We hire out robot cells to machine shops, foundries and packers, for months at a time. We need a floor-mounted six-axis industrial robot arm that loads machines and stacks parts. Units come back greasy and knocked about, some have been driven into their end stops, and all are hoisted onto lorries several times a year. An overrun must cost small spares, never a main part. A site fitter must be able to change the cables without opening a joint.

The arm takes over programs from our present cells, and these fix its reach, ranges and speeds. Our tools fit a 100 mm round face with a 50 mm recess 6 mm deep and six M8 threads on an 80 mm pitch circle, in two groups of three, 30° apart. They bring a 24 mm conduit that must be held along the arm. The control cabinet stands apart.

The maker is a robot builder with machining, welding, sheet-metal, gear and paint shops, and with suppliers of mouldings, extrusions, forgings, castings, heat treatment and drives.

| Need | Target or limit |
|---|---|
| Payload | 50 kg, centred up to 200 mm ahead of the tool face |
| Reach, swing axis to wrist centre | 2,012 mm |
| Swing, shoulder, elbow | ±175°; 130° forward, 90° back; 70° down, 170° up |
| Roll, bend, tool turn | ±360°, ±115°, ±360° |
| Speeds, same order | 150, 120, 130, 210, 220, 320°/s |
| Repeatability | ±0.1 mm |
| Machine window to reach through | 300 x 300 mm, 600 mm deep from the tool face |
| Mass | 650 kg at most |
| Fixed base with its sockets | 750 x 550 mm at most |
| Push on covers over the arm's cables | 500 N |
| Protection | IP54 |
| Supply | 400 V |
| Volume | 300 a year |
| Price without cabinet | €30,000 |

## Design

**What the old programs ask of each joint**

The worst pose is the arm stretched level. The load then hangs 2.25 m from the shoulder: 50 x 9.81 x 2.25 = 1,104 N m. The links add about 2,000 N m by estimate. From the elbow the load alone asks 50 x 9.81 x 1.39 = 682 N m, and from the wrist 50 x 9.81 x 0.39 = 191 N m.

| Axis | Motor speed at full axis speed / limit, rpm | To hold, N m | Rated / peak, N m |
|---|---|---|---|
| J1 swing | 3,033 / 3,450 | none | 1,800 / 3,500 |
| J2 shoulder | 2,820 / 3,000 | about 3,100 | 3,136 / 6,000 |
| J3 elbow | 2,713 / 3,000 | about 1,100 | 1,430 / 2,500 |
| J4 roll | 2,657 / 5,000 | about 210 | 265 / 660 |
| J5 bend | 4,014 / 5,000 | about 210 | 250 / 520 |
| J6 tool turn | 3,109 / 5,000 | none, load centred | 125 / 280 |

**Decisions**

1. **Wrist motors behind the elbow.** Motors at the wrist would be simpler. But moving those of J5 and J6, 6 kg each, out there from the elbow would add 12 x 9.81 x (1.86 - 0.91) = 112 N m to a shoulder that has none to spare, and their cables would have to survive ±360° of roll. So three 1.5 kW motors sit behind the elbow, and two of them drive through nested shafts. No cable crosses J4, J5 or J6. The wrist stays 266 mm wide and 240 mm high, and passes the window.

2. **No balancer at the shoulder.** A gas spring would relieve J2, but it is one more sealed part to come back leaking, and it stands where the arm leans back. A 3,136 N m cycloidal reducer of 141:1 and a 32 N m motor carry the arm directly: 3,100 / 141 = 22 N m. The 72 N m brake holds it when power fails.

3. **A one-sided arm.** A fork would need a second main bearing at each joint. The reducers at J2 and J3 have their own output bearings, so the lower arm bolts to one side of each. It is a hollow iron beam, 210 by 77 mm with 9 mm walls where it is thinnest. Even the full 6,000 N m there gives about 30 MPa (section modulus about 200,000 mm³, with its rounded corners). Aluminium would be strong enough, but would bend more than twice as far.

4. **Cables up the middle of J1.** A loop round the base would be caught by fork trucks. The J1 motor therefore stands beside the axis and drives an 87-tooth gear from a 25-tooth pinion, ahead of a hollow 34.86:1 reducer. All twelve motor and encoder cables rise through the bore as one 32 mm bundle. Its free length is 1,060 mm, so it twists 175 / 1.06 = 165° a metre each way.

5. **A light forearm.** It is cast in A356, 96 mm across with 8 mm walls. At the start of its thin part the load gives 50 x 9.81 x 0.835 = 410 N m, or 9 MPa. The main bearings of the J4 reducer carry it: 1,764 N m allowed, about 1,500 estimated at full acceleration.

6. **Two shafts, one inside the other.** A 36 mm tube drives J5, and a 14 mm hardened shaft inside it drives J6. That shaft turns at up to 2,850 rpm, so a needle bearing steadies it along its length. Bevel gears turn the corners, with shims to set each mesh. Strain wave units of 80:1 finish both axes; the larger weighs 5 kg.

7. **Stops that fold.** Rubber would bounce and needs more travel. Each stop crushes turned steel cups, held by one M6 screw each, and these are the parts to renew. At J1, a 55 mm cup fixed beside the stop tooth would cost about 16° of swing each way. The tooth therefore stands on a sliding bridge, with its cups below. Tooth and dog are each 4° wide, so they meet at 176°.

8. **Cable covers meant to stand a boot.** The longest plate reaches 182 mm past its two screws. 500 N at its edge gives 91 N m on 423 mm³, or 215 MPa. That is too near the yield of S235, so these plates are 4 mm S355.

9. **Price sets the processes.** At 300 a year, sand moulds suit the nine castings; metal dies would have to be paid off on too few. The wrist motors are identical, the reducers follow catalogue classes but for J3's flange, and spur flanks stay as hobbed and hardened. The backlash this needs is 0.1 module a mesh.

**Cables, sealing and service**

- A box on the base holds two heavy-duty sockets, and the encoder backup cells under a hatch. 
- J2 and J3 have solid reducers, so the harness loops outside them between brackets. Its saddles are open at the foot and go on over the cables, so the harness can be changed whole.
- Two saddles on the arm plates and three P-clips on the forearm hold the tool conduit. The clips sit on pads milled flat, and the foremost reaches 107 mm from the forearm's axis, within the wrist's 120 mm.
- O-rings, lip seals and gaskets close the joints and the box. The grease rooms of J1 to J3 have plugs on both sides of the reducer, so new grease drives the old out.
- Four lugs on the turret, with two M10 threads each, take lifting gear.

**Making**

- Base, turret, lower arm, elbow housing: ductile iron, sand cast and milled.
- Forearm and four wrist castings: A356, sand cast and milled.
- Motor plate: 20 mm aluminium, laser-cut, then bored in one set-up.
- Gears: 16MnCr5, hobbed or milled, case-hardened, with bores or bearing seats ground.
- Shafts, sleeves and pins: turned steel, with seats or seal tracks ground.
- Stop bridge and dog: 42CrMo4, milled. Buffers: S235, turned.
- Box, brackets and cable plates: sheet steel, laser-cut and, where needed, folded.
- Bought: motors, reducers, bearings, seals, sockets, cable clamps.

**Assembly**

1. Bolt the J1 reducer, with its gear, under the turret. Set the stop bridge in the base, lower the turret on and bolt it from below.
2. Fit the J1 motor, then the J2 reducer and motor.
3. Hang the lower arm on J2.
4. On a bench, join elbow housing, J3 drive, J4 reducer and forearm; bolt this to the arm.
5. Slide in the nested shafts, set the bevel meshes, then build the wrist outward to the tool flange. Screw the conduit clips to the forearm.
6. Fit the rear gears, motor plate and wrist motors.
7. Fit the box, lay the harness, close clamps and brackets on it, then close the box.

**Check against the brief**

| Target | Verdict |
|---|---|
| Payload | To be tested; static torques are within ratings but for J2, whose 1% margin rests on estimated links: their moment must first be worked out from their masses |
| Reach | Met: 150 + 860 + √(975² + 230²) = 2,012 mm |
| Ranges | Met; on J1 to J3 the stops lie 1 to 1.5° beyond, J4 to J6 have none |
| Speeds | Met by motor speed; cycle to be tested |
| Repeatability | To be tested |
| Window | Met: 266 x 240 mm in 300 x 300; forearm and clips stay within that for the 600 mm |
| Mass | Met: about 550 kg of 650 |
| Base | Met: 668 x 490 mm of 750 x 550 |
| 500 N on covers | To be tested; 215 MPa nominal with the push spread across the edge. A push on one corner strains plate and screw more, and must be worked out first |
| Hoisting | Not shown: the lugs stand only about 305 mm up, so their load, the slings and a folded pose that can't tip must be worked out, then tried |
| IP54 | To be tested |
| 400 V, tool face | Met: all motors are for 400 V; 100 mm face, 50 mm recess 6 mm deep, six M8 on 80 mm in two groups, 30° apart |
| Tool conduit | Met: two saddles hold it on the lower arm, and three 24 mm P-clips on the forearm, where M8 threads alone would leave it loose |
| Cable change without opening a joint | To be tested; the layout allows it |
| Overrun costs small spares | Missed at J5, where an overrun drives the tilting body into the wrist housing: it needs folding stops too, their size still to be worked out, and the two castings, which now meet barely past the range, must be cut back so that the stops can fold. J1 to J3 to be tested; at J1 the turret must come off to fit them |
| Price | Not costed; served by sand castings, like wrist motors, reducers of catalogue classes and unground flanks |

Weak spots, all still open:

- At full stretch the J2 reducer carries nearly its whole rated torque. If the links add over 2,032 N m, it must be a larger one.
- The J1 cup takes an estimated 2,550 J against 2,530 J asked. Steel varies by more than that: the cup needs a thicker wall, set by crushing samples, and bridge, dog, base and the J1 reducer's main bearings must be checked for the higher force.
- The J1 stop bridge has 3 mm of room to rise, and its paddle stands 31 mm deep in the base. The turret must therefore come off before a spent J1 cup can be changed. The base pocket must open to the rear, so that the bridge draws out with its cups; the connector box behind it must become lower, with its cable loops laid sideways, and the pocket's end walls must be checked for the blow.
- Backlash in J1's first gear pair is worth 0.25 / 108.75 / 34.86 x 2,012 = 0.13 mm at full reach. Programs must approach fine positions from one side. Whether those taken over do so is a question to the buyer; if not, this pair needs ground flanks and adjustable centres.
- The J2 cable loop tightens to a radius of about 55 mm at the end of its range, where 68 is usual, so the harness is a wearing part. The loop must be laid wider, with its brackets moved to suit.
- In the last degree of a backward J2 overrun, the lower cable plate touches a cable saddle on the turret. The plate must be cut back or the saddle moved, to spare the harness.

The model that follows has none of the changes to the stops of J1 and J5 yet, nor those to the J2 cable loop and lower cable plate. They hold up its release, as do the sums still to be worked out.

design.py (build123d, millimetres) builds the pieces and their assembly, and ends with product, the parts list, where each made piece names the folder of its shop programs. Its other words: bodies: what moves as one, the first standing still; joins: how the copies of a body hold; joints: a tree, each at 0 in the pose drawn; couples: gears, screws, belts and cables; order: each copy with the way it comes from, and how far; show: about six seconds of the product at work; stands: false if it is held, hung or bolted down; mounted: what a wall, door or bench holds; carries: the load of its use; yearly: how many are made in a year; spec: the ratings, loads, sizes and flows of such a product; drives: what moves each axis; tools: tool points with their payload; harnesses: wires and cables with their ends, holds and runs, cut to length. Part 1 of 5:

FILE: design.py
"""Six-axis handling robot: 50 kg payload, 2012 mm reach, three wrist motors behind the elbow."""
import math
from collections import namedtuple
from functools import cache

from build123d import *


# ---------------------------------------------------------------- records that hold the sizes

# A machined feature from top to bottom along its frame's z: a round one at each of spots, or a slot, flat or recess laid out by them. inner: what is open already (a spigot's own diameter); lead: its chamfer; pitch: that of a fine thread.
Cut = namedtuple("Cut", "kind frame d top bottom spots inner lead pitch", defaults=([(0, 0)], 0, 0, 0))
# A set of screws: their heads bear at seat, and their thread enters at face.
Bolts = namedtuple("Bolts", "size length seat face spots standard", defaults=([(0, 0)], "ISO4762"))
# A stepped round piece: outside and bore are runs of (diameter, z where it ends).
Round = namedtuple("Round", "start outside bore", defaults=([],))
# A parallel key to DIN 6885 on the +x side of its shaft.
Key = namedtuple("Key", "shaft width height depth length")
Spur = namedtuple("Spur", "module teeth blank key", defaults=(None,))
# A straight mitre gear, its apex at the origin; hub is what stands behind the teeth.
Bevel = namedtuple("Bevel", "module teeth face hub key", defaults=(None,))
Bearing = namedtuple("Bearing", "bore outside width")
Clip = namedtuple("Clip", "groove edge width")
Motor = namedtuple("Motor", "frame flange length brake cap_d cap pilot circle bolt shaft_end key end_screw socket")
Socket = namedtuple("Socket", "d stem height reach")
# A stop buffer: a cup of mild steel, screwed on by its floor, that folds up to about a third of its length.
Buffer = namedtuple("Buffer", "d bore length")
PClip = namedtuple("PClip", "bore width bolt")
Reducer = namedtuple("Reducer", "case output input")
# Folded sheet: section runs in its plane's x and z with the metal on its left; each leg has an outline or a span along y. The inner bend radius is its thickness.
Sheet = namedtuple("Sheet", "thick plane section legs windows", defaults=({},))


def polar(radius, angle, centre=(0, 0)):
    return centre[0] + radius * math.cos(math.radians(angle)), centre[1] + radius * math.sin(math.radians(angle))


def circle(diameter, count, first=0, centre=(0, 0)):
    return [polar(diameter / 2, first + 360 * k / count, centre) for k in range(count)]


def oblong(x0, x1, y0, y1, radius=0):
    return [(x0, y0, radius), (x1, y0, radius), (x1, y1, radius), (x0, y1, radius)]


def mirrored(half):
    """Points, followed by their mirror images across x = 0."""
    return [*half, *((-p[0], *p[1:]) for p in half[::-1] if p[0])]


def shifted(frame, x=0, y=0, z=0, turn=0):
    return Plane(frame.location * Pos(x, y, z) * Rot(0, 0, turn))


def flipped(frame):
    return Plane(frame.origin, frame.x_dir, -frame.z_dir)


def radial(frame, angle, z=0):
    """A frame whose z points away from this one's axis."""
    ray = shifted(frame, z=z, turn=angle)
    return Plane(ray.origin, ray.z_dir, ray.x_dir)


def buffer_seat(frame, side, buffer, radius, z):
    """The face that carries a buffer. The buffer's rim lies on the frame's x, and its lug on that side of it."""
    return Plane(frame.from_local_coords((radius, side * buffer.length, z)), frame.x_dir, frame.y_dir * -side)


def tapped(bolts, frame=Plane.XY, through=0):
    way = math.copysign(1, bolts.seat - bolts.face)
    tip = bolts.seat - way * (bolts.length + math.ceil(1.5 * PITCH[bolts.size]))
    return Cut("tap through" if through else "tap", frame, bolts.size, bolts.face, bolts.face - way * through if through else tip, bolts.spots)


def cleared(bolts, frame=Plane.XY):
    return Cut("drill", frame, CLEARANCE[bolts.size], bolts.seat, bolts.face, bolts.spots)


def sunk(bolts, top, frame=Plane.XY):
    return Cut("spot", frame, COUNTERBORE[bolts.size], top, bolts.seat, bolts.spots)


def countersunk(bolts, frame=Plane.XY):
    """Through a sheet whose underside is the frame."""
    return Cut("sink", frame, CLEARANCE[bolts.size], bolts.seat - bolts.face, 0, bolts.spots, lead=(SUNK_HEAD[bolts.size][0] - CLEARANCE[bolts.size]) / 2)


def bushed(bolts, frame):
    return Cut("drill", frame, RIVET_BUSH[bolts.size][0], bolts.face, bolts.face + math.copysign(SHEET, bolts.face - bolts.seat), bolts.spots)


def dowelled(frame, face, way, spots):
    return Cut("ream", frame, DOWEL_D, face, face + way * DOWEL_LENGTH / 2, spots)


def slotted(frame, face, way, spot, centre=(0, 0)):
    """Takes a dowel that only clocks its piece: the slot points at the pilot or dowel that centres it."""
    along = math.degrees(math.atan2(spot[1] - centre[1], spot[0] - centre[0]))
    return Cut("slot", shifted(frame, *spot, turn=along), DOWEL_D, face, face + way * (DOWEL_LENGTH / 2 + LEAD), mirrored([(SLOT_PLAY, 0)]))


def zero_hole(frame, top, spot=(0, 0)):
    """One of the pair of holes that the mastering gauge enters when an axis stands at 0."""
    return Cut("ream jig", frame, DOWEL_D, top, top - DOWEL_LENGTH / 2, [spot])


def port(frame, top, bottom, spots=((0, 0),), kind="tap through"):
    return Cut(kind, frame, PLUG_D, top, bottom, spots, pitch=PLUG_PITCH)


def thread(cut):
    """Pitch and tap drill."""
    return (cut.pitch, cut.d - cut.pitch) if cut.pitch else (PITCH[cut.d], TAP_DRILL[cut.d])


def channel(frame, bore, face):
    """The groove of an O-ring of this bore in a flat face that looks toward -z."""
    return Cut("channel", frame, bore + CORD + GLAND_WIDTH, face, face + GLAND_DEPTH, inner=bore + CORD - GLAND_WIDTH)


def gland(bore, z):
    """The groove of an O-ring on a piece that slides into this bore: diameter, from, to."""
    return bore - 2 * GLAND_DEPTH, z - GLAND_WIDTH / 2, z + GLAND_WIDTH / 2


def motor_bolts(motor):
    return Bolts(motor.bolt, MOTOR_SCREW[motor.bolt], -motor.flange, 0, circle(motor.circle, 4, 45))


def hub_nose(motor, face=0):
    """The first run of a hub on this motor's shaft: it bears on the shaft's shoulder alone, and keeps the hub off the motor's face."""
    return motor.key.shaft + 2 * (SHAFT_SHOULDER - LEAD), face + PILOT_HEIGHT + HUB_RELIEF


def tip_d(module, teeth):
    return module * (teeth + 2)


def meshed(driver, angle, follower, toward):
    """The angle of a spur gear that lies in direction toward from its driver."""
    return toward + 180 + 180 / follower.teeth - (angle - toward) * driver.teeth / follower.teeth


# ---------------------------------------------------------------- axes

SHOULDER_X, SHOULDER_Z = 150, 590
ARM_LENGTH, ELBOW_RISE, FOREARM_LENGTH, FLANGE_FACE = 860, 230, 975, 190
ARM_LEAN, ELBOW_DIP, FLANGE_TURN = -34.5, 10.5, 22
J1_RANGE, J2_RANGE, J3_RANGE, J4_RANGE, J5_RANGE, J6_RANGE = (-175, 175), (-90, 130), (-170, 70), (-360, 360), (-115, 115), (-360, 360)

# Where the links stand
ARM = Pos(SHOULDER_X, 0, SHOULDER_Z) * Rot(0, ARM_LEAN, 0)
FORE = ARM * Pos(0, 0, ARM_LENGTH) * Rot(0, ELBOW_DIP, 0) * Pos(0, 0, ELBOW_RISE)
WRIST = FORE * Pos(FOREARM_LENGTH, 0, 0)

# Frames within the links, z along a joint's axis
UP, SIDE, ROLL = Plane.XY, Plane.XZ, Plane.YZ
CROSS = flipped(SIDE)
SHOULDER = shifted(SIDE, SHOULDER_X, SHOULDER_Z)
ARM_HEAD = shifted(SIDE, 0, ARM_LENGTH)
ELBOW = shifted(SIDE, 0, -ELBOW_RISE)
NECK = shifted(ROLL, z=-FOREARM_LENGTH)  # the forearm's frame, seen from the wrist

# ---------------------------------------------------------------- shop and standard sizes

STOCK, DRAFT, LEAD, PRESSURE_ANGLE = 3, 1.5, 0.5, 20
SPUR_BACKLASH = 0.05  # of the module, off each gear's teeth: room for the quench and the fixed centres, as the flanks are not ground
BEVEL_BACKLASH = 0.025  # likewise; shims set these meshes
COVER, SHEET, PLATE_SHEET, BRACKET_SHEET = 2, 3, 4, 5
K6, M7, PILOT_PLAY = 0.01, -0.01, 0.05  # what a bearing's shaft and housing have on their nominal size, and what a unit's pilot has less
CORD, SEAL_LEAD, GLAND_WIDTH, GLAND_DEPTH = 2, 2.8, 2.8, 1.5  # an O-ring lies in the lead-in of a pilot or in a groove
THIN_CORD, THIN_LEAD = 1.5, 2.1  # on the motors, whose short pilots must reach well into the bore behind the lead-in
CAP_PLAY = 0.2
PITCH = {3: 0.5, 4: 0.7, 5: 0.8, 6: 1, 8: 1.25, 10: 1.5, 12: 1.75, 16: 2}
TAP_DRILL = {3: 2.5, 4: 3.3, 5: 4.2, 6: 5, 8: 6.8, 10: 8.5, 12: 10.2, 16: 14}
CLEARANCE = {3: 3.4, 4: 4.5, 5: 5.5, 6: 6.6, 8: 9, 10: 11, 12: 13.5, 16: 17.5}
COUNTERBORE = {4: 8, 5: 10, 6: 11, 8: 14, 10: 17, 12: 20, 16: 26}
CAP_HEAD = {3: (5.5, 2.5), 4: (7, 3), 5: (8.5, 4), 6: (10, 5), 8: (13, 6), 10: (16, 8), 12: (18, 10), 16: (24, 14)}  # ISO 4762: head, key
BUTTON_HEAD = {3: (5.7, 2), 4: (7.6, 2.5), 5: (9.5, 3), 6: (10.5, 4), 8: (14, 5)}  # ISO 7380: head, key
SUNK_HEAD = {3: (6.72, 2), 4: (8.96, 2.5)}  # ISO 10642: head, key
MOTOR_SCREW = {8: 25, 12: 30}
DRILL_POINT, JIG_DRILL_POINT = 140, 118
KEY_12, KEY_15, KEY_19, KEY_22 = Key(12, 4, 4, 2.5, 12), Key(15, 5, 5, 3, 16), Key(19, 6, 6, 3.5, 40), Key(22, 6, 6, 3.5, 40)
KEY_30, KEY_35 = Key(30, 6, 4, 2.5, 18), Key(35, 10, 8, 5, 63)  # the thin J5 tube takes a smaller key of the low form, DIN 6885-3
B_6816, B_6306, B_6806, B_6901 = Bearing(80, 100, 10), Bearing(30, 72, 19), Bearing(30, 42, 7), Bearing(12, 24, 6)
B_6910, B_6813, B_6007, HK_1416 = Bearing(50, 72, 12), Bearing(65, 85, 10), Bearing(35, 62, 14), Bearing(14, 20, 16)
B_3202, B_6809, B_6000 = Bearing(15, 35, 15.9), Bearing(45, 58, 7), Bearing(10, 26, 8)
RING_EDGE = 0.3
SLEEVE_SEAL, FRONT_SEAL = Bearing(65, 85, 10), Bearing(35, 62, 7)  # DIN 3760
SHAFT_SEAL, REAR_SEAL, TRUNNION_SEAL = Bearing(14, 21, 3), Bearing(35, 42, 4), Bearing(50, 58, 4)  # low lip seals of the G series
SEAL_CONE, SEAL_NOSE = 20, {35: 32, 65: 60.6}  # lead-in to DIN 3760 of a track that enters its seal out of sight; the other seals go on over a fitting cone
SHIM = 0.5  # behind each bevel gear, DIN 988; chosen at assembly to set its backlash
SHIM_12, SHIM_15, SHIM_30 = Bearing(12, 18, SHIM), Bearing(15, 21, SHIM), Bearing(30, 42, SHIM)
SHIM_56 = Bearing(56, 72, SHIM)  # chosen so that the forearm's spigot clamps the outer ring of the J5 tube's front bearing
CLIP_30, CLIP_45, CLIP_50 = Clip(28.6, 35, 1.5), Clip(42.5, 50.6, 1.75), Clip(47, 57, 2)  # spiral rings without lugs, in the grooves of DIN 471
CLIP_35, CLIP_26 = Clip(37, 30, 1.5), Clip(27.2, 22, 1.2)  # DIN 472
WASHER_5, WASHER_6, WASHER_12 = Bearing(5.3, 15, 1.2), Bearing(6.6, 22, 2), Bearing(13.5, 44, 4)
THICK_WASHER_5, LOCK_WASHER_6 = Bearing(5.3, 15, 2), Bearing(6.4, 11, 0.7)  # DIN 7349, DIN 6798
DOWEL_D, DOWEL_LENGTH = 6, 16
SLOT_PLAY = 0.5  # of a clocking dowel, each way along its slot
DOWEL_SLIDE = DOWEL_D + 0.02  # F7: a strain wave unit's dowel goes in by hand, which spares its bearing, and the link shuts it in
PLUG_D, PLUG_PITCH, PLUG_LENGTH = 10, 1, 8  # taper plugs to DIN 906; a grease nipple takes the place of one while the grease is changed
RIVET_BUSH, SERRATION = {4: (7, 9.5, 3.8), 6: (9.7, 12.5, 5.7)}, 0.08  # thread: hole, body, height
MOTOR_LEADS = [(2.5, 10.8, 10, 1), (2.5, 10.8, 12, 1), (1.5, 9, 7.5, 0.8), *[(0.5, 7.2, 4, 0.5)] * 3]  # mm2, diameter, amps of the motor and of its brake
ENCODER_LEAD = 6.1
TRUNK_BUNDLE, ARM_BUNDLE, BRANCH_BUNDLE = 32, 24, 22  # the sleeved harness, where it is clamped
SADDLE_R, SADDLE_WIDTH, SADDLE_HEIGHT, SADDLE_FOOT, SADDLE_SPAN = 19, 28, 17, 4, 68
SADDLE_BOLTS = Bolts(4, 8, SADDLE_FOOT, 0, [(0, -27), (0, 27)], "ISO7380")
CAST_SADDLE_BOLTS = SADDLE_BOLTS._replace(length=12)
TRUNK_CLIP, RIM_CLIP = PClip(TRUNK_BUNDLE, 20, Bolts(6, 16, SADDLE_FOOT, 0, [(0, 28)], "ISO7380")), PClip(ARM_BUNDLE, 16, CAST_SADDLE_BOLTS._replace(spots=[(0, 22)]))
TOOL_CLIP = PClip(24, 20, Bolts(8, 16, SADDLE_FOOT, 0, [(0, 25)], "ISO7380"))  # holds the user's tool conduit on the forearm
GASKET, GASKET_FITTED = 3, 2  # sponge rubber

# ---------------------------------------------------------------- motors: flange face at z = 0, shaft toward +z

M23, M17, STRAIGHT_SOCKET = Socket(26, 16, 17, 24), Socket(20, 12, 17, 19), Round(-6, [(12, 0), (22, 5), (18, 20)], [(0, 18.5), (14, 20)])
PILOT_HEIGHT = 6
SHAFT_SHOULDER, HUB_RELIEF = 3, 2  # height of the shaft's shoulder, which is flush with the pilot's face; room between that face and a hub
J1_MOTOR = Motor(180, 18, 215, 60, 112, 62, 114.3, 200, 12, 79, KEY_35, 12, M23)
J2_MOTOR = J1_MOTOR._replace(length=240)
J3_MOTOR = Motor(130, 12, 216, 90, 92, 42, 110, 145, 8, 55, KEY_22, 6, M23)
WRIST_MOTOR = Motor(100, 12, 150, 40, 84, 48, 95, 115, 8, 55, KEY_19, 6, M17)
RELEASE_SOCKET = (28, 106, -148)  # capped brake release socket of J3: diameter, end from the axis, z
CAP_GROOVES = (9, 10, 5, 6)  # across the encoder cap of frame 180: count, pitch, width, depth

# ---------------------------------------------------------------- base and J1

FOOT_HALF, FOOT_CORNER, FOOT_TOP, FOOT_NOTCH, FOOT_NOTCH_DEPTH = 245, 41, 30, 125, 28
DECK_UNDER, DECK_TOP, J1_OUT, TURRET_FOOT = 170, 198, 192, 271
DRUM = [(0, 20), (214, 20), (201, 168), (200, DECK_TOP), (174, DECK_TOP), (173, DECK_TOP + STOCK), (0, DECK_TOP + STOCK)]
DRUM_ROOM = [(0, -43), (198, -43), (203, -STOCK), (188, DECK_UNDER, 14), (67, DECK_UNDER), (65, 235), (0, 235)]
BASE_RIB = [(25, 239, 16), (100, 237, 14.5), (189, 229, 13)]  # z, outer radius, half thickness
BASE_RIB_ROOT = 180
NECK_FACE, NECK_HALF, NECK_TOP, NECK_WALL, BRIDGE_FOOT = -244, 111, 165, -214, 213
CABLE_WINDOW = oblong(-70, 70, 22, 148, 20)
ANCHORS = [(a * x, b * y) for x, y in ((215, 160), (160, 215)) for a in (1, -1) for b in (1, -1)]  # for M20
FOOT_PINS = mirrored([(208, -208), (208, 208)])
TIE_ANGLE = 100
TIE_MOUNT = flipped(shifted(UP, *polar(140, TIE_ANGLE), DECK_UNDER, TIE_ANGLE - 90))
J1_REDUCER = Reducer(  # RV-200C class
    Round(DECK_TOP + 1, [(347, TURRET_FOOT), (296, 281)], [(260.4, 281)]),
    Round(J1_OUT, [(260, 283)], [(100 + M7, 260), (94, 261.5), (112, 283)]),
    Round(262, [(111, 286)], [(84, 286)]))
J1_RATIO, J1_CENTRES, J1_MOTOR_ANGLE, TURRET_TOP = 34.86, 140, 145, 394
J1_MOTOR_AT = flipped(shifted(UP, *polar(J1_CENTRES, J1_MOTOR_ANGLE), TURRET_TOP, J1_MOTOR_ANGLE - 90))
J1_OUTPUT_BOLTS = Bolts(16, 45, 171, J1_OUT, circle(210, 9))
J1_DOWEL, J1_ZERO = [polar(105, 20)], polar(212, 45)
J1_DRAIN_R, J1_DRAIN_ANGLE, J1_DRAIN_Z, J1_DRAIN_SEAL = 118, 60, 182, 15  # old grease leaves the reducer below, through the deck
J1_DRAIN_AT, J1_DRAIN = shifted(UP, *polar(J1_DRAIN_R, J1_DRAIN_ANGLE), J1_OUT), port(radial(UP, J1_DRAIN_ANGLE, J1_DRAIN_Z), 201, 189, kind="tap")
J1_CASE_BOLTS = Bolts(12, 70, 219, TURRET_FOOT, circle(326, 16, J1_MOTOR_ANGLE)[1:])  # none under the pinion
SLEEVE_BOLTS = Bolts(5, 16, 186, J1_OUT, circle(113, 4, 45))
CABLE_SLEEVE = Round(186, [(124, J1_OUT), (100 - PILOT_PLAY, 247), (65, 342.5)], [(58, 342.5)])
SLEEVE_MOUTH, SLEEVE_GLAND = [(46, 186), (CABLE_SLEEVE.bore[0][0] / 2, 240)], gland(B_6816.outside, 238)
J1_BEARINGS, J1_FLOAT, J1_SEAL_Z = (250, 316), 0.5, 329  # the lower bearing locates the centre gear, and the upper one slides in the turret
BEARING_SPACER = Bearing(93.6, 99.7, SHEET)  # bears on the outer ring only
CABLE_BUSH, BUSH_FLARE = Round(J1_SEAL_Z + SLEEVE_SEAL.width, [(85 - CAP_PLAY, 341), (80 - CAP_PLAY, 356)], [(67, 343.5), (57, 356)]), 9  # keeps the harness off the sleeve's edge
CENTRE_BOLTS = Bolts(6, 30, 304, 286, circle(99, 8))
CENTRE_GEAR = Spur(2.5, 87, Round(250, [(80 + K6, 260), (84 - PILOT_PLAY, 286), (111, 292), (tip_d(2.5, 87), 312), (86, 316), (80 + K6, 326)], [(70, 326)]))
J1_PINION = Spur(2.5, 25, Round(PILOT_HEIGHT, [hub_nose(J1_MOTOR), (55, 80), (tip_d(2.5, 25), 104)], [(35, 80), (45, 104)]), KEY_35)
BOX_BOLTS = Bolts(6, 16, NECK_FACE - SHEET, NECK_FACE, mirrored([(86, 46), (86, 170)]))
EARTH_BOLTS = Bolts(6, 16, NECK_FACE - SHEET - LOCK_WASHER_6.width, NECK_FACE, mirrored([(86, 105)]))

# The stops lie 1 to 1.5 degrees beyond the ranges. Their buffers take one overrun at rated load and speed, arm stretched out and falling, and are then renewed
#   Axis   Buffers at a stop   Mean force   Stroke   Take     Overrun
#   J1     1                    75 kN       34 mm    2550 J    9 degrees
#   J2     2                   100 kN       21 mm    2070 J    6 degrees
#   J3     1                    27 kN       22 mm     600 J    9 degrees
SWIVEL_BUFFER, SHOULDER_BUFFER, ELBOW_BUFFER = Buffer(28, 22, 55), Buffer(20, 15, 35), Buffer(20, 16.5, 35)
BUFFER_BOLT = Bolts(6, 12, 3, 0)

# At J1 the turret's dog meets the tooth of the bridge. The bridge slides under two shoulder screws, which only hold it down, and its paddle crushes a buffer against the base
BRIDGE_POST, BRIDGE_TOP, BRIDGE_STROKE = (-254, -220, 78, 124), 243, 34
BRIDGE_BAR, BRIDGE_HEAD, BRIDGE_PADDLE = (-246, 220, 236), (24, 60, 252), (18, 11, 182)  # rear x, underside, top; half width at back and tip, top; half length, half width, foot
TOOTH_R, TOOTH_ANGLE, TOOTH_TOP = (178, 220), 2, 268  # from, to; half the angle of the radial flanks of tooth and dog
GUIDE_SCREW = Round(-16, [(10, 0), (11.97, 20), (18, 29)])  # ISO 7379
GUIDE_BOLTS = Bolts(10, 36, BRIDGE_FOOT + 20, BRIDGE_FOOT, [(-232, y) for y in (-77, 77)])
SWIVEL_BUFFER_X, SWIVEL_BUFFER_Z, BUFFER_FLOOR = -206, 198, 178
J1_BUFFER_SEATS = [Plane((SWIVEL_BUFFER_X, side * BRIDGE_PADDLE[1], SWIVEL_BUFFER_Z), (1, 0, 0), (0, side, 0)) for side in (1, -1)]
POCKET_HALF, POCKET_END = 21, BRIDGE_PADDLE[1] + SWIVEL_BUFFER.length + 0.1  # the folds have room all round
STOP_BLOCK, BUFFER_POCKET = oblong(NECK_FACE + 4, -178, -92, 92, 10), oblong(SWIVEL_BUFFER_X - POCKET_HALF, SWIVEL_BUFFER_X + POCKET_HALF, -POCKET_END, POCKET_END, 6.5)
DOG_HALF, DOG_TOP, DOG_TIP = 42, 287, 254
DOG_PLAY = 0.1  # all round the dog in its pocket; its screws have more, so the wall takes the blow
DOG_PLATE = oblong(*TOOTH_R, -DOG_HALF, DOG_HALF, 9)
DOG_SEAT, DOG_BOSS = oblong(TOOTH_R[0] - DOG_PLAY, TOOTH_R[1] + DOG_PLAY, -DOG_HALF - DOG_PLAY, DOG_HALF + DOG_PLAY, 8.5), oblong(160, 210, -60, 60)
DOG_BOLTS = Bolts(10, 25, 281, DOG_TOP, [(sum(TOOTH_R) / 2, y) for y in (-28, 28)])
BASE_CUTS = [
    Cut("face", UP, 660, -STOCK, 0, inner=390),
    sunk(J1_OUTPUT_BOLTS, 168), cleared(J1_OUTPUT_BOLTS),
    Cut("face", UP, 352, DECK_TOP + STOCK, DECK_TOP, inner=120),
    Cut("seat", UP, 260, DECK_TOP, J1_OUT, inner=126, lead=1), slotted(UP, J1_OUT, -1, *J1_DOWEL), zero_hole(UP, BASE_RIB[-1][0], J1_ZERO),
    Cut("spot", J1_DRAIN_AT, 11, 0, J1_DRAIN_Z - 6 - J1_OUT), channel(flipped(J1_DRAIN_AT), J1_DRAIN_SEAL, 0),
    Cut("spot", UP, 40, FOOT_TOP, FOOT_TOP - 2, ANCHORS), Cut("drill", UP, 22, FOOT_TOP - 2, 0, ANCHORS),
    Cut("ream through", UP, 10, 0, FOOT_TOP, FOOT_PINS),
    Cut("flat", UP, 0, BRIDGE_FOOT + STOCK, BRIDGE_FOOT, oblong(-252, -174, -116, 116)), Cut("recess", UP, 0, BRIDGE_FOOT, BUFFER_FLOOR, BUFFER_POCKET), tapped(GUIDE_BOLTS),
    tapped(CAST_SADDLE_BOLTS, TIE_MOUNT)]
BASE_SIDE_HOLES = [tapped(BOX_BOLTS, ROLL), tapped(EARTH_BOLTS, ROLL), Cut("drill", J1_DRAIN.frame, 9, J1_DRAIN.top, J1_DRAIN_R + 2), J1_DRAIN]
WEEP_HOLES = Cut("drill", UP, 9, DECK_TOP + STOCK, DECK_UNDER, [polar(150, a) for a in (-72, 72, 180)])  # take the clamp screws on the mill, and drain the deck
POCKET_DRAIN = Cut("drill", UP, 6, BUFFER_FLOOR, CABLE_WINDOW[2][1], [(SWIVEL_BUFFER_X, 0)])

# Connector box, with the backup cells under a hatch in its top. Two folded halves are welded tight; lid and hatch lie on gaskets, and the cables leave through a split entry frame
BOX_BACK, BOX_HALF, BOX_LOW, BOX_HIGH = -387, 130, 8, 208
PANEL_SOCKETS, PANEL_Z = (-42, 42), 92  # Han 16 B cut-outs
PANEL_CUTOUT, PANEL_FLANGE, PANEL_DEPTH = (36, 86), (45, 113), (28, 16)
PANEL_HOLES = mirrored([(16, -51.5), (16, 51.5)])
ENTRY_SIZE = (120, 58, 17)  # on the same cut-out, lying
POWER_GROMMETS = [(21, 9), (7, 9), (7, -9), (35, 9), (35, -9), (21, -9)]  # each cable has a grommet of its own size, which seals and grips it
ENCODER_GROMMETS = [(-y, z) for z in (9, -9) for y in (35, 21, 7)]
ENTRY_AT = flipped(shifted(ROLL, 0, PANEL_Z, NECK_FACE - SHEET))
ENTRY_BOLTS = Bolts(4, 25, ENTRY_SIZE[2], 0, [(y, x) for x, y in PANEL_HOLES])
BOX_SIDE = [(0, BOX_LOW, SHEET), (NECK_FACE - BOX_BACK, BOX_LOW), (NECK_FACE - BOX_BACK, BOX_HIGH), (0, BOX_HIGH, SHEET)]
BOX = Sheet(SHEET, Plane((0, 0, 0), (1, 0, 0), (0, -1, 0)), [(BOX_BACK, -BOX_HALF), (NECK_FACE, -BOX_HALF), (NECK_FACE, BOX_HALF), (BOX_BACK, BOX_HALF)],
            [BOX_SIDE, (BOX_LOW, BOX_HIGH), [(NECK_FACE - BOX_BACK - p[0], *p[1:]) for p in BOX_SIDE[::-1]]],
            {1: [oblong(BOX_HALF - PANEL_CUTOUT[1] / 2, BOX_HALF + PANEL_CUTOUT[1] / 2, PANEL_Z - PANEL_CUTOUT[0] / 2, PANEL_Z + PANEL_CUTOUT[0] / 2, 2)]})
HATCH_X, HATCH_Y, HATCH, HATCH_OPENING = -334, -62, (92, 110), (70, 82)
SHELL_BACK, SHELL_TOP, BOX_WINDOW = BOX_BACK - SHEET, BOX_HIGH + SHEET, (100, 34, 182)  # half width, from, to
SHELL = Sheet(SHEET, UP, [(NECK_FACE - 1, SHELL_TOP), (SHELL_BACK, SHELL_TOP), (SHELL_BACK, BOX_LOW - SHEET), (NECK_FACE - 1, BOX_LOW - SHEET)], [(-BOX_HALF, BOX_HALF)] * 3,
              {0: [[(NECK_FACE - 1 - HATCH_X + x * HATCH_OPENING[0], HATCH_Y + y * HATCH_OPENING[1], r) for x, y, r in oblong(-0.5, 0.5, -0.5, 0.5, 3)]],
               1: [oblong(SHELL_TOP - BOX_WINDOW[2], SHELL_TOP - BOX_WINDOW[1], -BOX_WINDOW[0], BOX_WINDOW[0], 6)]})
LID_FACE = SHELL_BACK - GASKET_FITTED
LID_BACK, LID = LID_FACE - SHEET, oblong(3 - BOX_HALF, BOX_HALF - 3, BOX_LOW + 4, BOX_HIGH - 4, 6)
LID_BOLTS = Bolts(6, 16, LID_BACK, SHELL_BACK, mirrored([(0, 23), *((113, z) for z in (30, 108, 186)), (0, 193)]), "ISO7380")
BOND_BOLT = Bolts(6, 8, LID_FACE + RIVET_BUSH[6][2] + LOCK_WASHER_6.width, LID_FACE + RIVET_BUSH[6][2], [(-82, 60)])  # the lid's earth lead
BOND_BUSH = BOND_BOLT._replace(seat=LID_BACK - 1, face=LID_BACK)
PANEL_BOLTS = Bolts(4, 12, LID_BACK - 5, LID_BACK, [(y + a, PANEL_Z + b) for y in PANEL_SOCKETS for a, b in PANEL_HOLES])
HATCH_UNDER = SHELL_TOP + GASKET_FITTED
HATCH_BOLTS = Bolts(3, 8, HATCH_UNDER + COVER, SHELL_TOP, [(HATCH_X + a, HATCH_Y + b) for a, b in mirrored([(30, -48), (30, 48)])], "ISO7380")
# The board hangs from the shell's top with its cells up, under the hatch, and its plugs down: changing a cell moves no lead
BOARD_SIZE, BOARD_HOLES, BOARD_HOLE_D, BOARD_POST = (66, 104, 1.6), mirrored([(18, -48), (18, 48)]), 3.2, 20
CELL_ROWS, HOLDER_PEGS, PEG_D = (-3.5, -21.5), [(23.25, 6), (-23.25, -6)], 2.64  # Keystone 2460 holders for AA cells
BOARD_AT = flipped(shifted(UP, HATCH_X, HATCH_Y, BOX_HIGH - BOARD_POST))
BOARD_BOLTS = Bolts(3, 8, BOARD_SIZE[2], 0, BOARD_HOLES, "ISO7380")
POST_BOLTS = Bolts(3, 8, SHELL_TOP, BOX_HIGH, [(HATCH_X + x, HATCH_Y - y) for x, y in BOARD_HOLES], "ISO10642")  # flush under the gasket

# ---------------------------------------------------------------- turret and J2

TURRET_DISC = [(0, 263), (227, TURRET_FOOT - STOCK), (227, 300, 8), (205, 304, 20), (170, 334, 20), (152, 336, 5), (152, TURRET_TOP + STOCK), (138, TURRET_TOP + STOCK),
               (138, 330, 8), (62, 330, 6), (58, 346, 4), (0, 346)]
GEAR_ROOM = [(0, 226), (144, 230), (144, 317, 16), (46, 317), (46, 323), (36, 326), (36, 352), (0, 352)]
CHEEK_R, CHEEK_FACE, J2_MOTOR_FACE, J2_MOTOR_TURN = 173, 82, 3, 160
CHEEK = [(0, 0), (CHEEK_R + 1.5, 0), (CHEEK_R - 1.5, CHEEK_FACE + STOCK), (0, CHEEK_FACE + STOCK)]
CHEEK_ROOM = [(0, -1), (53, -1), (54, 27), (137, 27, 4), (139, 90), (0, 90)]
CHEEK_SKIRT = [(20, 310), (206, 310), (214, 383, 20), (300, 502), (20, 502)]
CRADLE = [(20, 310), (206, 310), (214, 383, 20), (323, 534, 170), (323, 592), (250, 592), (250, 470), (20, 470)]
CRADLE_WIDTH, CRADLE_KNEE, CRADLE_R = 97, 466, 140
CRADLE_POCKET = [(62, 340, 12), (190, 340, 12), (200, 392, 20), (232, 446, 10), (150, 432, 150), (62, 452, 10)]
CABLE_WELL = [(0, 346), (46, 346), (46, 470, 40), (0, 470)]
PAD_ROOM = (oblong(-74, 74, -74, 74, 30), 26, 90)  # under the J1 motor: outline, from, to
PAD_WINDOW, RIM_ROOM = oblong(0, 54, -32, 30), [(180, 262), (197, 262), (196, 284, 6), (181, 284, 6)]
SKIRT_POCKET, SKIRT_FLOOR = [(57, 332, 12), (140, 332, 20), (186, 312, 8), (194, 394, 20), (212, 422, 6), (114, 424, 60), (57, 456, 6)], 60
BREAST_R, BREAST_Y, BREAST_TOP = 225, (-52, 94), 410
MOTOR_PAD = [(-226, 0), (-225, 76, 14), (-146, 193, 14), (-122, 195, 14), (-2, 112, 14), (-2, 88, 10), (-84, -35, 12), (-140, -35)]
LUG_X, LUG_HALF, LUG_FACE, LUG_TOP, LUG_HOLES = 105, 25, 234, 334, (289, 322)
MARK_LUG, MARK_LUG_WIDTH = [(140, 740), (226, 720), (226, 797, 10), (140, 797, 6)], 26
FRONT_HORN, HORN_SPAN = [(190, 300), (226, 298), (274, 316, 4), (276, 330, 4), (230, 392), (190, 392)], (54, 80)
STOP_GUSSET, GUSSET_FACE = [(110, 310), (198, 294), (176, 358, 6), (150, 358, 6)], 104
J2_REDUCER = Reducer(  # RV-320E class
    Round(32, [(284, CHEEK_FACE), (325, 108), (284, 150)], [(245.4, 150)]),
    Round(32, [(245, 157)], [(58, 157)]),
    Round(J2_MOTOR_FACE + PILOT_HEIGHT, [hub_nose(J2_MOTOR, J2_MOTOR_FACE), (56, 96), (40, 150)], [(35, 84), (13.5, 135), (20, 150)]))
J2_RATIO = 141
J2_MOTOR_AT = shifted(SHOULDER, z=J2_MOTOR_FACE, turn=J2_MOTOR_TURN)
J2_CASE_BOLTS = Bolts(12, 45, 108, CHEEK_FACE, circle(305, 16, 11.25))
J2_OUTPUT_BOLTS = Bolts(16, 40, 172, 157, circle(190, 12, 15))
J2_INPUT_BOLT = Bolts(12, 70, 135, J2_MOTOR_FACE + J2_MOTOR.shaft_end)
J2_DOWEL, J2_ZERO = [polar(95, 0)], (12, 197)
J2_LUG_R, J2_LUG_SPAN, J2_LUG, J2_BUFFER_R = (173, 225), (85, 111), 52, (184, 212)  # the two lugs stand back to back
J2_LUG_WEB = oblong(108, 154, 330, 396, 4)  # joins them to the gusset
J2_STOPS = [(shifted(SHOULDER, turn=angle), side) for angle, side in ((-72, -1), (-124.5, 1))]
J2_BUFFER_SEATS = [buffer_seat(frame, side, SHOULDER_BUFFER, radius, sum(J2_LUG_SPAN) / 2) for frame, side in J2_STOPS for radius in J2_BUFFER_R]
TRUNK_CLIP_AT = Plane((10, 0, 705), (0, 0, 1), (0, 1, 0))  # high on the cheek, over the J1 axis
RIM_CLIP_AT = shifted(Plane((SHOULDER_X - CHEEK_R, -(CHEEK_FACE + STOCK) / 2, SHOULDER_Z), (0, 0, -1), (-CHEEK_FACE - STOCK, -3, 0)), y=-18)  # on the cheek's drafted rim
RIM_CLIP_THREAD = tapped(RIM_CLIP.bolt, RIM_CLIP_AT)
J2_PLUGS = [polar(112, J2_MOTOR_TURN + a) for a in (-90, 180)]
J1_PLUGS = [polar(118, 255), polar(122, 77)]
FOOT_THICK, BRACKET_ANGLE = 6, 225
FOOT_BOLTS = Bolts(6, 16, TURRET_TOP + FOOT_THICK, TURRET_TOP, [polar(145, BRACKET_ANGLE + a) for a in (-14, 0, 14)], "ISO7380")
TURRET_CUTS = [
    Cut("face", UP, 546, TURRET_FOOT - 6, TURRET_FOOT, inner=280),
    Cut("seat", UP, J1_REDUCER.case.outside[1][0], TURRET_FOOT, 283, inner=286, lead=SEAL_LEAD), tapped(J1_CASE_BOLTS),
    Cut("seat", UP, B_6816.outside, 317, 326 + J1_FLOAT, inner=70, lead=LEAD), Cut("pocket", UP, 94, 326, J1_SEAL_Z, inner=70),
    Cut("seat", UP, SLEEVE_SEAL.outside, J1_SEAL_Z, CABLE_BUSH.outside[0][1], inner=70, lead=LEAD),
    Cut("pocket", UP, CABLE_BUSH.outside[1][0] + CAP_PLAY, CABLE_BUSH.outside[0][1], 347, inner=70),
    Cut("recess", UP, 0, TURRET_FOOT, DOG_TOP, DOG_SEAT), tapped(DOG_BOLTS), Cut("ream through", UP, DOWEL_D, TURRET_FOOT, 305, [J1_ZERO]),
    Cut("recess", J1_MOTOR_AT, 0, -5, 0, oblong(-95, 95, -95, 95, 36)), Cut("seat", J1_MOTOR_AT, J1_MOTOR.pilot, 0, 8, inner=106, lead=THIN_LEAD),
    Cut("pocket", J1_MOTOR_AT, 76, PAD_ROOM[2], 107),
    tapped(motor_bolts(J1_MOTOR), J1_MOTOR_AT),
    Cut("pocket", UP, 130, TURRET_TOP + 6, TURRET_TOP, [polar(145, BRACKET_ANGLE)]), tapped(FOOT_BOLTS),
    Cut("face", SHOULDER, 2 * CHEEK_R + 4, CHEEK_FACE + STOCK, CHEEK_FACE, inner=270),
    Cut("seat", SHOULDER, 284, CHEEK_FACE, 30, inner=266, lead=SEAL_LEAD), tapped(J2_CASE_BOLTS, SHOULDER),
    Cut("seat", SHOULDER, J2_MOTOR.pilot, 27, 0, inner=104),
    Cut("recess", J2_STOPS[0][0], 0, J2_LUG_SPAN[1], J2_LUG_SPAN[0] - 1, oblong(J2_LUG_R[0] - 11, J2_LUG_R[1] + 11, -SHOULDER_BUFFER.length, -10, 11)),
    Cut("pocket", J2_MOTOR_AT, 262, -STOCK - 1, 0, inner=104), Cut("lead", J2_MOTOR_AT, J2_MOTOR.pilot, 0, THIN_LEAD, lead=THIN_LEAD),
    tapped(motor_bolts(J2_MOTOR), J2_MOTOR_AT), port(SHOULDER, J2_MOTOR_FACE, 27, J2_PLUGS),
    tapped(TRUNK_CLIP.bolt, TRUNK_CLIP_AT),
    *(cut for side in (SIDE, Plane((0, 0, 0), (-1, 0, 0), (0, 1, 0))) for cut in (
        Cut("pocket", side, 90, LUG_FACE + STOCK, LUG_FACE, [(x, 302) for x in (-LUG_X, LUG_X)]),
        Cut("tap", side, 10, LUG_FACE, LUG_FACE - 18, [(x, z) for x in (-LUG_X, LUG_X) for z in LUG_HOLES])))]
J1_PLUG_THREADS = port(UP, 330, 317, J1_PLUGS)
MARK_HOLE = Cut("ream through", SHOULDER, DOWEL_D, MARK_LUG_WIDTH, 0, [J2_ZERO])
J2_BUFFER_THREADS = [tapped(BUFFER_BOLT, seat) for seat in J2_BUFFER_SEATS]

# Turret cable bracket
BRACKET_FOOT = oblong(128, 224, -48, 48, 8)
BRACKET_Y, BRACKET_ROOT = 290, 78
BRACKET_BOLTS = Bolts(6, 12, TURRET_TOP + FOOT_THICK + BRACKET_SHEET, TURRET_TOP + FOOT_THICK, [polar(r, BRACKET_ANGLE + a) for r, a in ((178, -8), (178, 8), (208, 0))], "ISO7380")
TURRET_BRACKET = Sheet(BRACKET_SHEET, Plane((0, 0, TURRET_TOP + FOOT_THICK), (0, -1, 0), (0, 0, 1)), [(BRACKET_ROOT, 0), (BRACKET_Y, 0), (BRACKET_Y, 102)], [
    [(0, -148, 4), (22, -170, 10), (212, -170), (212, -120), (128, -120, 10), (76, -72, 4)],
    [(0, -170), (12, -170), (12, -210, 3), (43, -210, 3), (43, -162, 3), (80, -150, 8), (101, -119, 4), (31, -77, 5), (12, -108, 3), (12, -120), (0, -120)]])
TURRET_SADDLE = flipped(shifted(SIDE, -115, 455, BRACKET_Y - BRACKET_SHEET, 31))
TURRET_TIE_HOLE = Cut("drill", SIDE, 8, BRACKET_Y, BRACKET_Y - BRACKET_SHEET, [(-115, 417)])

# ---------------------------------------------------------------- lower arm and J3

# Rows along the arm: z, half width, outer face, inner face, edge radius
ARM_ROWS = [(-30, 138, 197, 128, 14), (10, 146, 203, 128, 16), (50, 143, 217, 126, 20), (90, 132, 233, 122, 22), (130, 119, 240, 118, 22), (170, 110, 240, 115, 22),
            (210, 106, 240, 115, 22), (250, 105, 240, 119, 22), (290, 105, 240, 128, 22), (330, 105, 240, 139, 22), (370, 105, 246, 152, 22), (410, 105, 257, 165, 22),
            (450, 105, 266, 178, 22), (490, 105, 267, 187, 22), (530, 105, 267, 190, 22), (570, 105, 267, 190, 22), (610, 105, 267, 190, 22), (650, 105, 267, 190, 22),
            (690, 106, 267, 188, 22), (730, 108, 267, 180, 22), (770, 110, 267, 168, 22), (810, 112, 267, 156, 22), (850, 113, 267, 148, 22)]
ARM_FLARE = [(20, 163, 158, 114, 10), (90, 149, 166, 114, 12), (160, 127, 172, 114, 12), (230, 110, 178, 122, 12), (300, 98, 184, 140, 12)]
ARM_WALL, ARM_HOLLOW, ARM_DRAFT = 9, (170, 730), 2
SHOULDER_HUB = [(0, 103), (170, 107), (169, 152, 4), (150, 172, 24), (149, 199, 10), (0, 203)]
SHOULDER_ROOM = [(0, 66), (160, 70), (160, 120), (142, 121), (142, 149), (0, 153)]
SHOULDER_DISH = [(0, 187), (76, 187), (78, 192), (123, 192), (123, 193), (131, 193), (134, 270), (0, 274)]
DISH_BOSSES, DISH_BOSS = mirrored([(88, 108)]), [(0, 190), (12, 190), (11, 226, 3), (0, 226)]
ELBOW_HUB = [(0, 121), (130, 125), (130, 134, 3), (119, 142, 8), (118, 191, 9), (0, 194)]
ELBOW_ROOM = [(0, 88), (100, 91), (100, 158), (0, 161)]
ELBOW_DISH = [(0, 187), (54, 187), (56, 192), (85, 192), (85, 193), (89, 193), (91, 298), (0, 301)]
ARM_NOSE = [(-280, 768), (-186, 858), (-280, 858)]  # the slope on which the beam ends: y, z
ARM_WINDOWS = [(oblong(-31, 31, 100, 268, 20), 202), (oblong(-31, 31, 452, 628, 20), 240)]  # under the cable plates
J2_DOGS = [[(84, 222, 4), (99, 220, 4), (*polar(226, 59.5), 3), (*polar(164, 59.5), 3), (66, 152, 4)],
           [(*polar(164, 144.5), 3), (*polar(226, 144.5), 3), (-164, 168, 30), (-92, 214, 6), (-84, 142, 3)]]
DOG_SPAN, REAR_DOG_SPAN = (J2_LUG_SPAN[0], 136), (J2_LUG_SPAN[0], 125)
DOG_HEEL, DOG_HEEL_SPAN = [(*polar(160, 144), 3), (*polar(211, 144), 3), (-158, 166, 30), (-90, 210, 6), (-86, 144, 3)], (118, 142)  # backs the rear dog, and clears the turret in an overrun
ARM_LUGS = [(oblong(-231, -195, 196, 234, 5), -98, -149), (oblong(-234, -198, 701, 743, 5), -100, -163), (oblong(-197, -137, 741, 783, 5), 60, 118)]  # outline in y and z, x from, x to
J3_BUFFER_R, J3_LUG_SPAN, J3_DOG_HALF = 144, (87, 113), 20
J3_EAR_ANGLE, J3_STOP_SPREAD = 167, 58.5
J3_STOPS = [(shifted(shifted(ARM_HEAD, turn=J3_EAR_ANGLE - side * J3_STOP_SPREAD), y=side * J3_DOG_HALF), side) for side in (1, -1)]
J3_BUFFER_SEATS = [buffer_seat(frame, side, ELBOW_BUFFER, J3_BUFFER_R, sum(J3_LUG_SPAN) / 2) for frame, side in J3_STOPS]
J3_LUG = [(127, ELBOW_BUFFER.length, 2), (159, ELBOW_BUFFER.length, 2), (130, 80, 6), (98, 80, 3)]
J3_EAR, J3_EAR_SPAN = mirrored([(47, 95, 3), (103, 130, 4), (56, 152, 60)]), (128, 152)  # one flange on the hub's back carries both lugs
J3_DOG_ANGLE = -63
J3_DOWEL, J3_ZERO = [polar(70, 0)], polar(160, J3_DOG_ANGLE)
J3_RATIO, J3_MOTOR_FACE, ELBOW_FACE = 125.21, 44, 104
J3_REDUCER = Reducer(  # RV-160N class but for its flange
    Round(86, [(200, 104), (240, 126), (200, 159)], [(179.4, 159)]),
    Round(72, [(150, 86), (179, 166)], [(42, 166)]),
    Round(J3_MOTOR_FACE + PILOT_HEIGHT, [hub_nose(J3_MOTOR, J3_MOTOR_FACE), (40, 110), (28, 158)], [(22, 101), (6.6, 137), (11, 158)]))
J3_MOTOR_AT = shifted(ELBOW, z=J3_MOTOR_FACE, turn=180)
J3_CASE_BOLTS = Bolts(10, 30, 115, ELBOW_FACE, circle(220, 16, 11.25))
J3_OUTPUT_BOLTS = Bolts(12, 30, 176, 166, circle(140, 12, 15))
J3_INPUT_BOLT = Bolts(6, 50, 137, J3_MOTOR_FACE + J3_MOTOR.shaft_end)
HUB_FLOOR, HUB_LEDGE, HUB_RIM, SHOULDER_COVER_D, ELBOW_COVER_D, COVER_PLAY = 187, 189, 193, 252, 175, 0.8
SHOULDER_COVER_BOLTS = Bolts(4, 12, HUB_RIM, HUB_LEDGE, circle(232, 6), "ISO10642")  # flush and painted over
ELBOW_COVER_BOLTS = SHOULDER_COVER_BOLTS._replace(spots=circle(146, 4))
J2_OUTPUT_SEAL, J3_OUTPUT_SEAL, J4_OUTPUT_SEAL = 70, 55, 150  # bores of the O-rings on the reducers' output faces
PLATE_HALF, PLATE_HOLES = 86, 46
ALONG_ARM = Plane((0, 0, 0), (0, 0, 1), (0, -1, 0))
LOWER_PLATE = Sheet(PLATE_SHEET, ALONG_ARM, [(98, 262), (115, 270), (247, 270), (263, 258), (296, 258)], [(-PLATE_HALF, PLATE_HALF)] * 4)
UPPER_PLATE = Sheet(PLATE_SHEET, ALONG_ARM, [(441, 297), (458, 305), (514, 305), (529, 290), (558, 290)], [(-PLATE_HALF, PLATE_HALF)] * 4)
CABLE_GUARD = Sheet(PLATE_SHEET, ALONG_ARM, [(534, 294), (562, 294), (578, 307), (634, 307)], [(-PLATE_HALF, PLATE_HALF)] * 3)
LOWER_PLATE_BOLTS = Bolts(6, 30, 262, 238, mirrored([(PLATE_HOLES, 280)]), "ISO7380")
UPPER_PLATE_BOLTS = Bolts(6, 40, 298, 265, mirrored([(PLATE_HOLES, 546)]), "ISO7380")
LOWER_SPACER, UPPER_SPACER = Bearing(6.4, 16, 20), Bearing(6.4, 16, 25)
UPPER_TIE_HOLES = Cut("drill", SIDE, 4.5, 309, 305, [(52, 498), (60, 476)])
TOOL_SADDLES = [shifted(SIDE, 0, 198, 274, 90), shifted(SIDE, 0, 480, 309, 90)]  # for the user's tool conduit
ARM_SADDLES = [flipped(shifted(SIDE, 0, 140, 270, 90)), flipped(shifted(SIDE, 0, 614, 307, 90))]
ARM_DRAINS = [Cut("drill", SIDE, 9, inner - 2, inner + ARM_WALL + 2, mirrored([(18, z)])) for z, inner in ((232, 117), (590, 190))]  # take the clamp screws on the mill, and drain the arm
J3_BUFFER_THREADS = [tapped(BUFFER_BOLT, seat) for seat in J3_BUFFER_SEATS]

ARM_CUTS = [
    Cut("pocket", SIDE, 342, DOG_SPAN[0], 110, inner=316), Cut("pocket", SIDE, 328, 110, 124, inner=280), Cut("pocket", SIDE, 290, 124, 152, inner=0),
    Cut("seat", SIDE, 245, 152, 157, lead=1), channel(SIDE, J2_OUTPUT_SEAL, J2_OUTPUT_BOLTS.face), channel(ARM_HEAD, J3_OUTPUT_SEAL, J3_OUTPUT_BOLTS.face),
    Cut("pocket", ARM_HEAD, 262, 122, 128, inner=196), Cut("pocket", ARM_HEAD, 206, 128, 161), Cut("seat", ARM_HEAD, 179, 161, 166, lead=1),
    slotted(SIDE, J2_OUTPUT_BOLTS.face, 1, *J2_DOWEL), slotted(ARM_HEAD, J3_OUTPUT_BOLTS.face, 1, *J3_DOWEL),
    Cut("ream through", SIDE, DOWEL_D, 110, 126, [J2_ZERO]), Cut("ream through", ARM_HEAD, DOWEL_D, 180, 196, [J3_ZERO]),
    *(cut for hub, d, bolts, cover_bolts in ((SIDE, SHOULDER_COVER_D, J2_OUTPUT_BOLTS, SHOULDER_COVER_BOLTS), (ARM_HEAD, ELBOW_COVER_D, J3_OUTPUT_BOLTS, ELBOW_COVER_BOLTS)) for cut in (
        Cut("pocket", hub, d, HUB_RIM, HUB_LEDGE, inner=100), sunk(bolts, HUB_LEDGE, hub), cleared(bolts, hub), tapped(cover_bolts, hub),
        port(hub, HUB_FLOOR, bolts.face))),  # old grease leaves on the far side of the reducer
    *(cut for b in (LOWER_PLATE_BOLTS, UPPER_PLATE_BOLTS) for cut in (Cut("spot", SIDE, 18, b.face + 5, b.face, b.spots), tapped(b, SIDE, through=9)))]

# ---------------------------------------------------------------- elbow housing and J4

PLATE_BACK, GEARBOX_BACK, J4_BACK, J4_SEAT, FOREARM_ROOT, J4_OUT = 90, 110, 209, 217, 276, 281
GEAR_BARREL = [(0, 104), (118, GEARBOX_BACK - STOCK), (125, 150, 100), (125, 207, 8), (113, 211, 4), (112, J4_SEAT + STOCK), (0, 223)]
GEARBOX_ROOM = [(0, 62), (96, 65), (96, 180, 4), (85, 188, 4), (85, 259), (0, 262)]
WRIST_CENTRES = 90
J4_ANGLE, J5_ANGLE, J6_ANGLE = 270, 8, 172  # where each motor stands round the forearm's axis
J4_MOTOR_AT, J5_MOTOR_AT, J6_MOTOR_AT = (shifted(ROLL, *polar(WRIST_CENTRES, a), PLATE_BACK, turn) for a, turn in ((J4_ANGLE, 0), (J5_ANGLE, 90), (J6_ANGLE, 90)))
SIDE_LOBE, SIDE_LOBE_ROOM = [(0, 106), (58, 107.5), (57, 189, 16), (0, 191)], [(0, 70), (49, 71), (48, 179, 8), (0, 179)]
LOW_LOBE, LOW_LOBE_ROOM = [(0, 106), (52, 107.5), (48, 209, 10), (0, 214)], [(0, 70), (39, 71), (37, 201, 4), (0, 201)]
LOBE_BED, LOBE_BED_HALF, J4_PINION_WINDOW = [(107.2, -159), (150, -159), (174, -92), (107.2, -92)], 61, 78  # the low lobe lies in a solid bed
J4_MOTOR_BOLTS = motor_bolts(WRIST_MOTOR)._replace(spots=motor_bolts(WRIST_MOTOR).spots[:2])
J4_LONG_BOLTS = Bolts(8, 45, -WRIST_MOTOR.flange, GEARBOX_BACK - PLATE_BACK, motor_bolts(WRIST_MOTOR).spots[2:])  # the lower two also draw the plate onto the low lobe
ELBOW_DISC = [(0, J3_MOTOR_FACE - STOCK), (86, J3_MOTOR_FACE - STOCK), (86, 54), (106, 66), (131.5, 66, 4), (130, ELBOW_FACE + STOCK), (0, ELBOW_FACE + STOCK)]
ELBOW_DISC_ROOM = [(0, 30), (51, 30), (51, 70), (78, 70), (79, 87), (97, 87), (97, 107), (95, 135), (0, 135)]
SIDE_WEB, SIDE_WEB_SPAN = [(40, -124), (54, -118), (107.4, -118, 12), (107.4, -70), (189, -70), (128, -259), (40, -259)], (57, 72)
HAUNCH, HAUNCH_SPAN = [(72, -150), (104, -150), (116, -128), (160, -128), (122, -250), (104, -268), (72, -250)], (0, 62)  # fills the corner between side web, hood and low lobe
NECK_RIB, NECK_RIB_SPAN = [(-50, -68), (140, -68), (140, 60), (110, 60), (-50, -52)], (-160, -145.5)  # between the motors of J3 and J4
HOOD = [(187, -74), (128, -258, 3), (113, -273, 3), (102, -306, 80), (72, -331), (62, -318), (89, -296, 60), (108, -250, 20), (166, -74)]
HOOD_EDGE = [(104, -70), (62, -257), (30, -274), (-6, -335), (130, -335), (130, -70)]  # what is left open beside the J3 motor: y, z
WEB_RIBS = [([(100, -134, 4), (112, -146, 4), (192, -104, 4), (182, -86, 4)], 84), ([(134, -194, 3), (146, -200, 3), (176, -150, 3), (164, -144, 3)], 80),
            ([(46, -117, 3), (107, -117, 12), (107, -70, 3), (150, -70, 3), (98, -160, 3)], 83.5)]  # the last thickens the corner that the forearm's weight pulls on
CHIN, CHIN_HALF = [(184, -100), (184, -142, 3), (208, -142, 4), (208, -100)], 30
BARREL_WEDGE, BARREL_WEDGE_SPAN = [(114, -44, 4), (114, -95, 4), (172, -88, 4)], (70, 112)
HOOD_PAD, HOOD_PAD_SPAN = [(130, -170), (156, -168), (154, -218, 3), (130, -216)], (28, 50)
J3_DOG, J3_DOG_SPAN = oblong(120, 170, -J3_DOG_HALF, J3_DOG_HALF, 5), (76, J3_LUG_SPAN[1])
POST, POST_SPAN = oblong(160, 192, 70, 193, 4), (40, 76)
BRACKET_PAD, BRACKET_PAD_FACE = [(170, -55, 8), (215, -79, 8), (215, -10, 8), (194, -10, 8)], 122
J3_PLUGS = [polar(72, a) for a in (180, 270)]
J4_REDUCER = Reducer(  # RV-50C class with a through-bolted output
    Round(J4_BACK, [(176, J4_SEAT), (222, 230), (214, 273)], [(164.4, 273)]),
    Round(J4_BACK, [(164, J4_OUT)], [(80, 235), (B_6813.outside, J4_OUT)]),
    Round(197, [(B_6910.outside, 200), (100, 208), (79, 233), (70, 236), (B_6813.bore + K6 + PILOT_PLAY, 246)], [(64, 200), (56, 246)]))
J4_RATIO, J4_DOWEL = 32.54, [polar(65, 20)]
J4_CASE_BOLTS = Bolts(8, 30, 230, J4_SEAT, circle(196, 12, J4_ANGLE)[1:])  # none before the pinion
J4_CLAMP_HOLES = Cut("drill", ROLL, TAP_DRILL[8], J4_SEAT, 176, [polar(98, a) for a in (0, 30, 150, 180)])  # go through for the clamps on the mill, and their screws are set with sealant
J4_OUTPUT_BOLTS = Bolts(10, 80, 221, J4_OUT, circle(130, 9))
J4_GEAR_BOLTS = Bolts(5, 20, 187.5, 200, circle(88, 6))
# The centre tube is screwed to the output. It carries the J4 gear on two bearings, and keeps the grease out of the forearm
CENTRE_TUBE = Round(178, [(B_6910.bore + K6, 197), (54, 248), (B_6813.outside - PILOT_PLAY, J4_OUT), (108, 287)], [(B_6806.outside, 208), (39, 287)])
CENTRE_TUBE_BOLTS, CENTRE_TUBE_GLAND = Bolts(5, 16, 287, J4_OUT, circle(97, 6)), gland(B_6813.outside, 272)
J4_GEAR_BEARING, J4_INPUT_BEARING = 185, 236  # the first locates the gear, and the second slides in the output
REAR_BEARING, REAR_SEAL_X = 187, 204  # the J5 tube's rear bearing slides in the centre tube as the forearm warms
J4_GEAR = Spur(2, 63, Round(182, [(tip_d(2, 63), 198), (100, 200)], [(66, J4_GEAR_BEARING), (B_6910.outside + M7, 200)]))
J5_GEAR = Spur(2, 52, Round(158, [(tip_d(2, 52), 173), (37, REAR_BEARING)], [(30, REAR_BEARING)]), KEY_30)
J6_GEAR = Spur(2, 47, Round(135, [(tip_d(2, 47), 150), (19, 158)], [(12, 158)]), KEY_12)
PINION_STEP = WRIST_MOTOR.shaft_end + 1
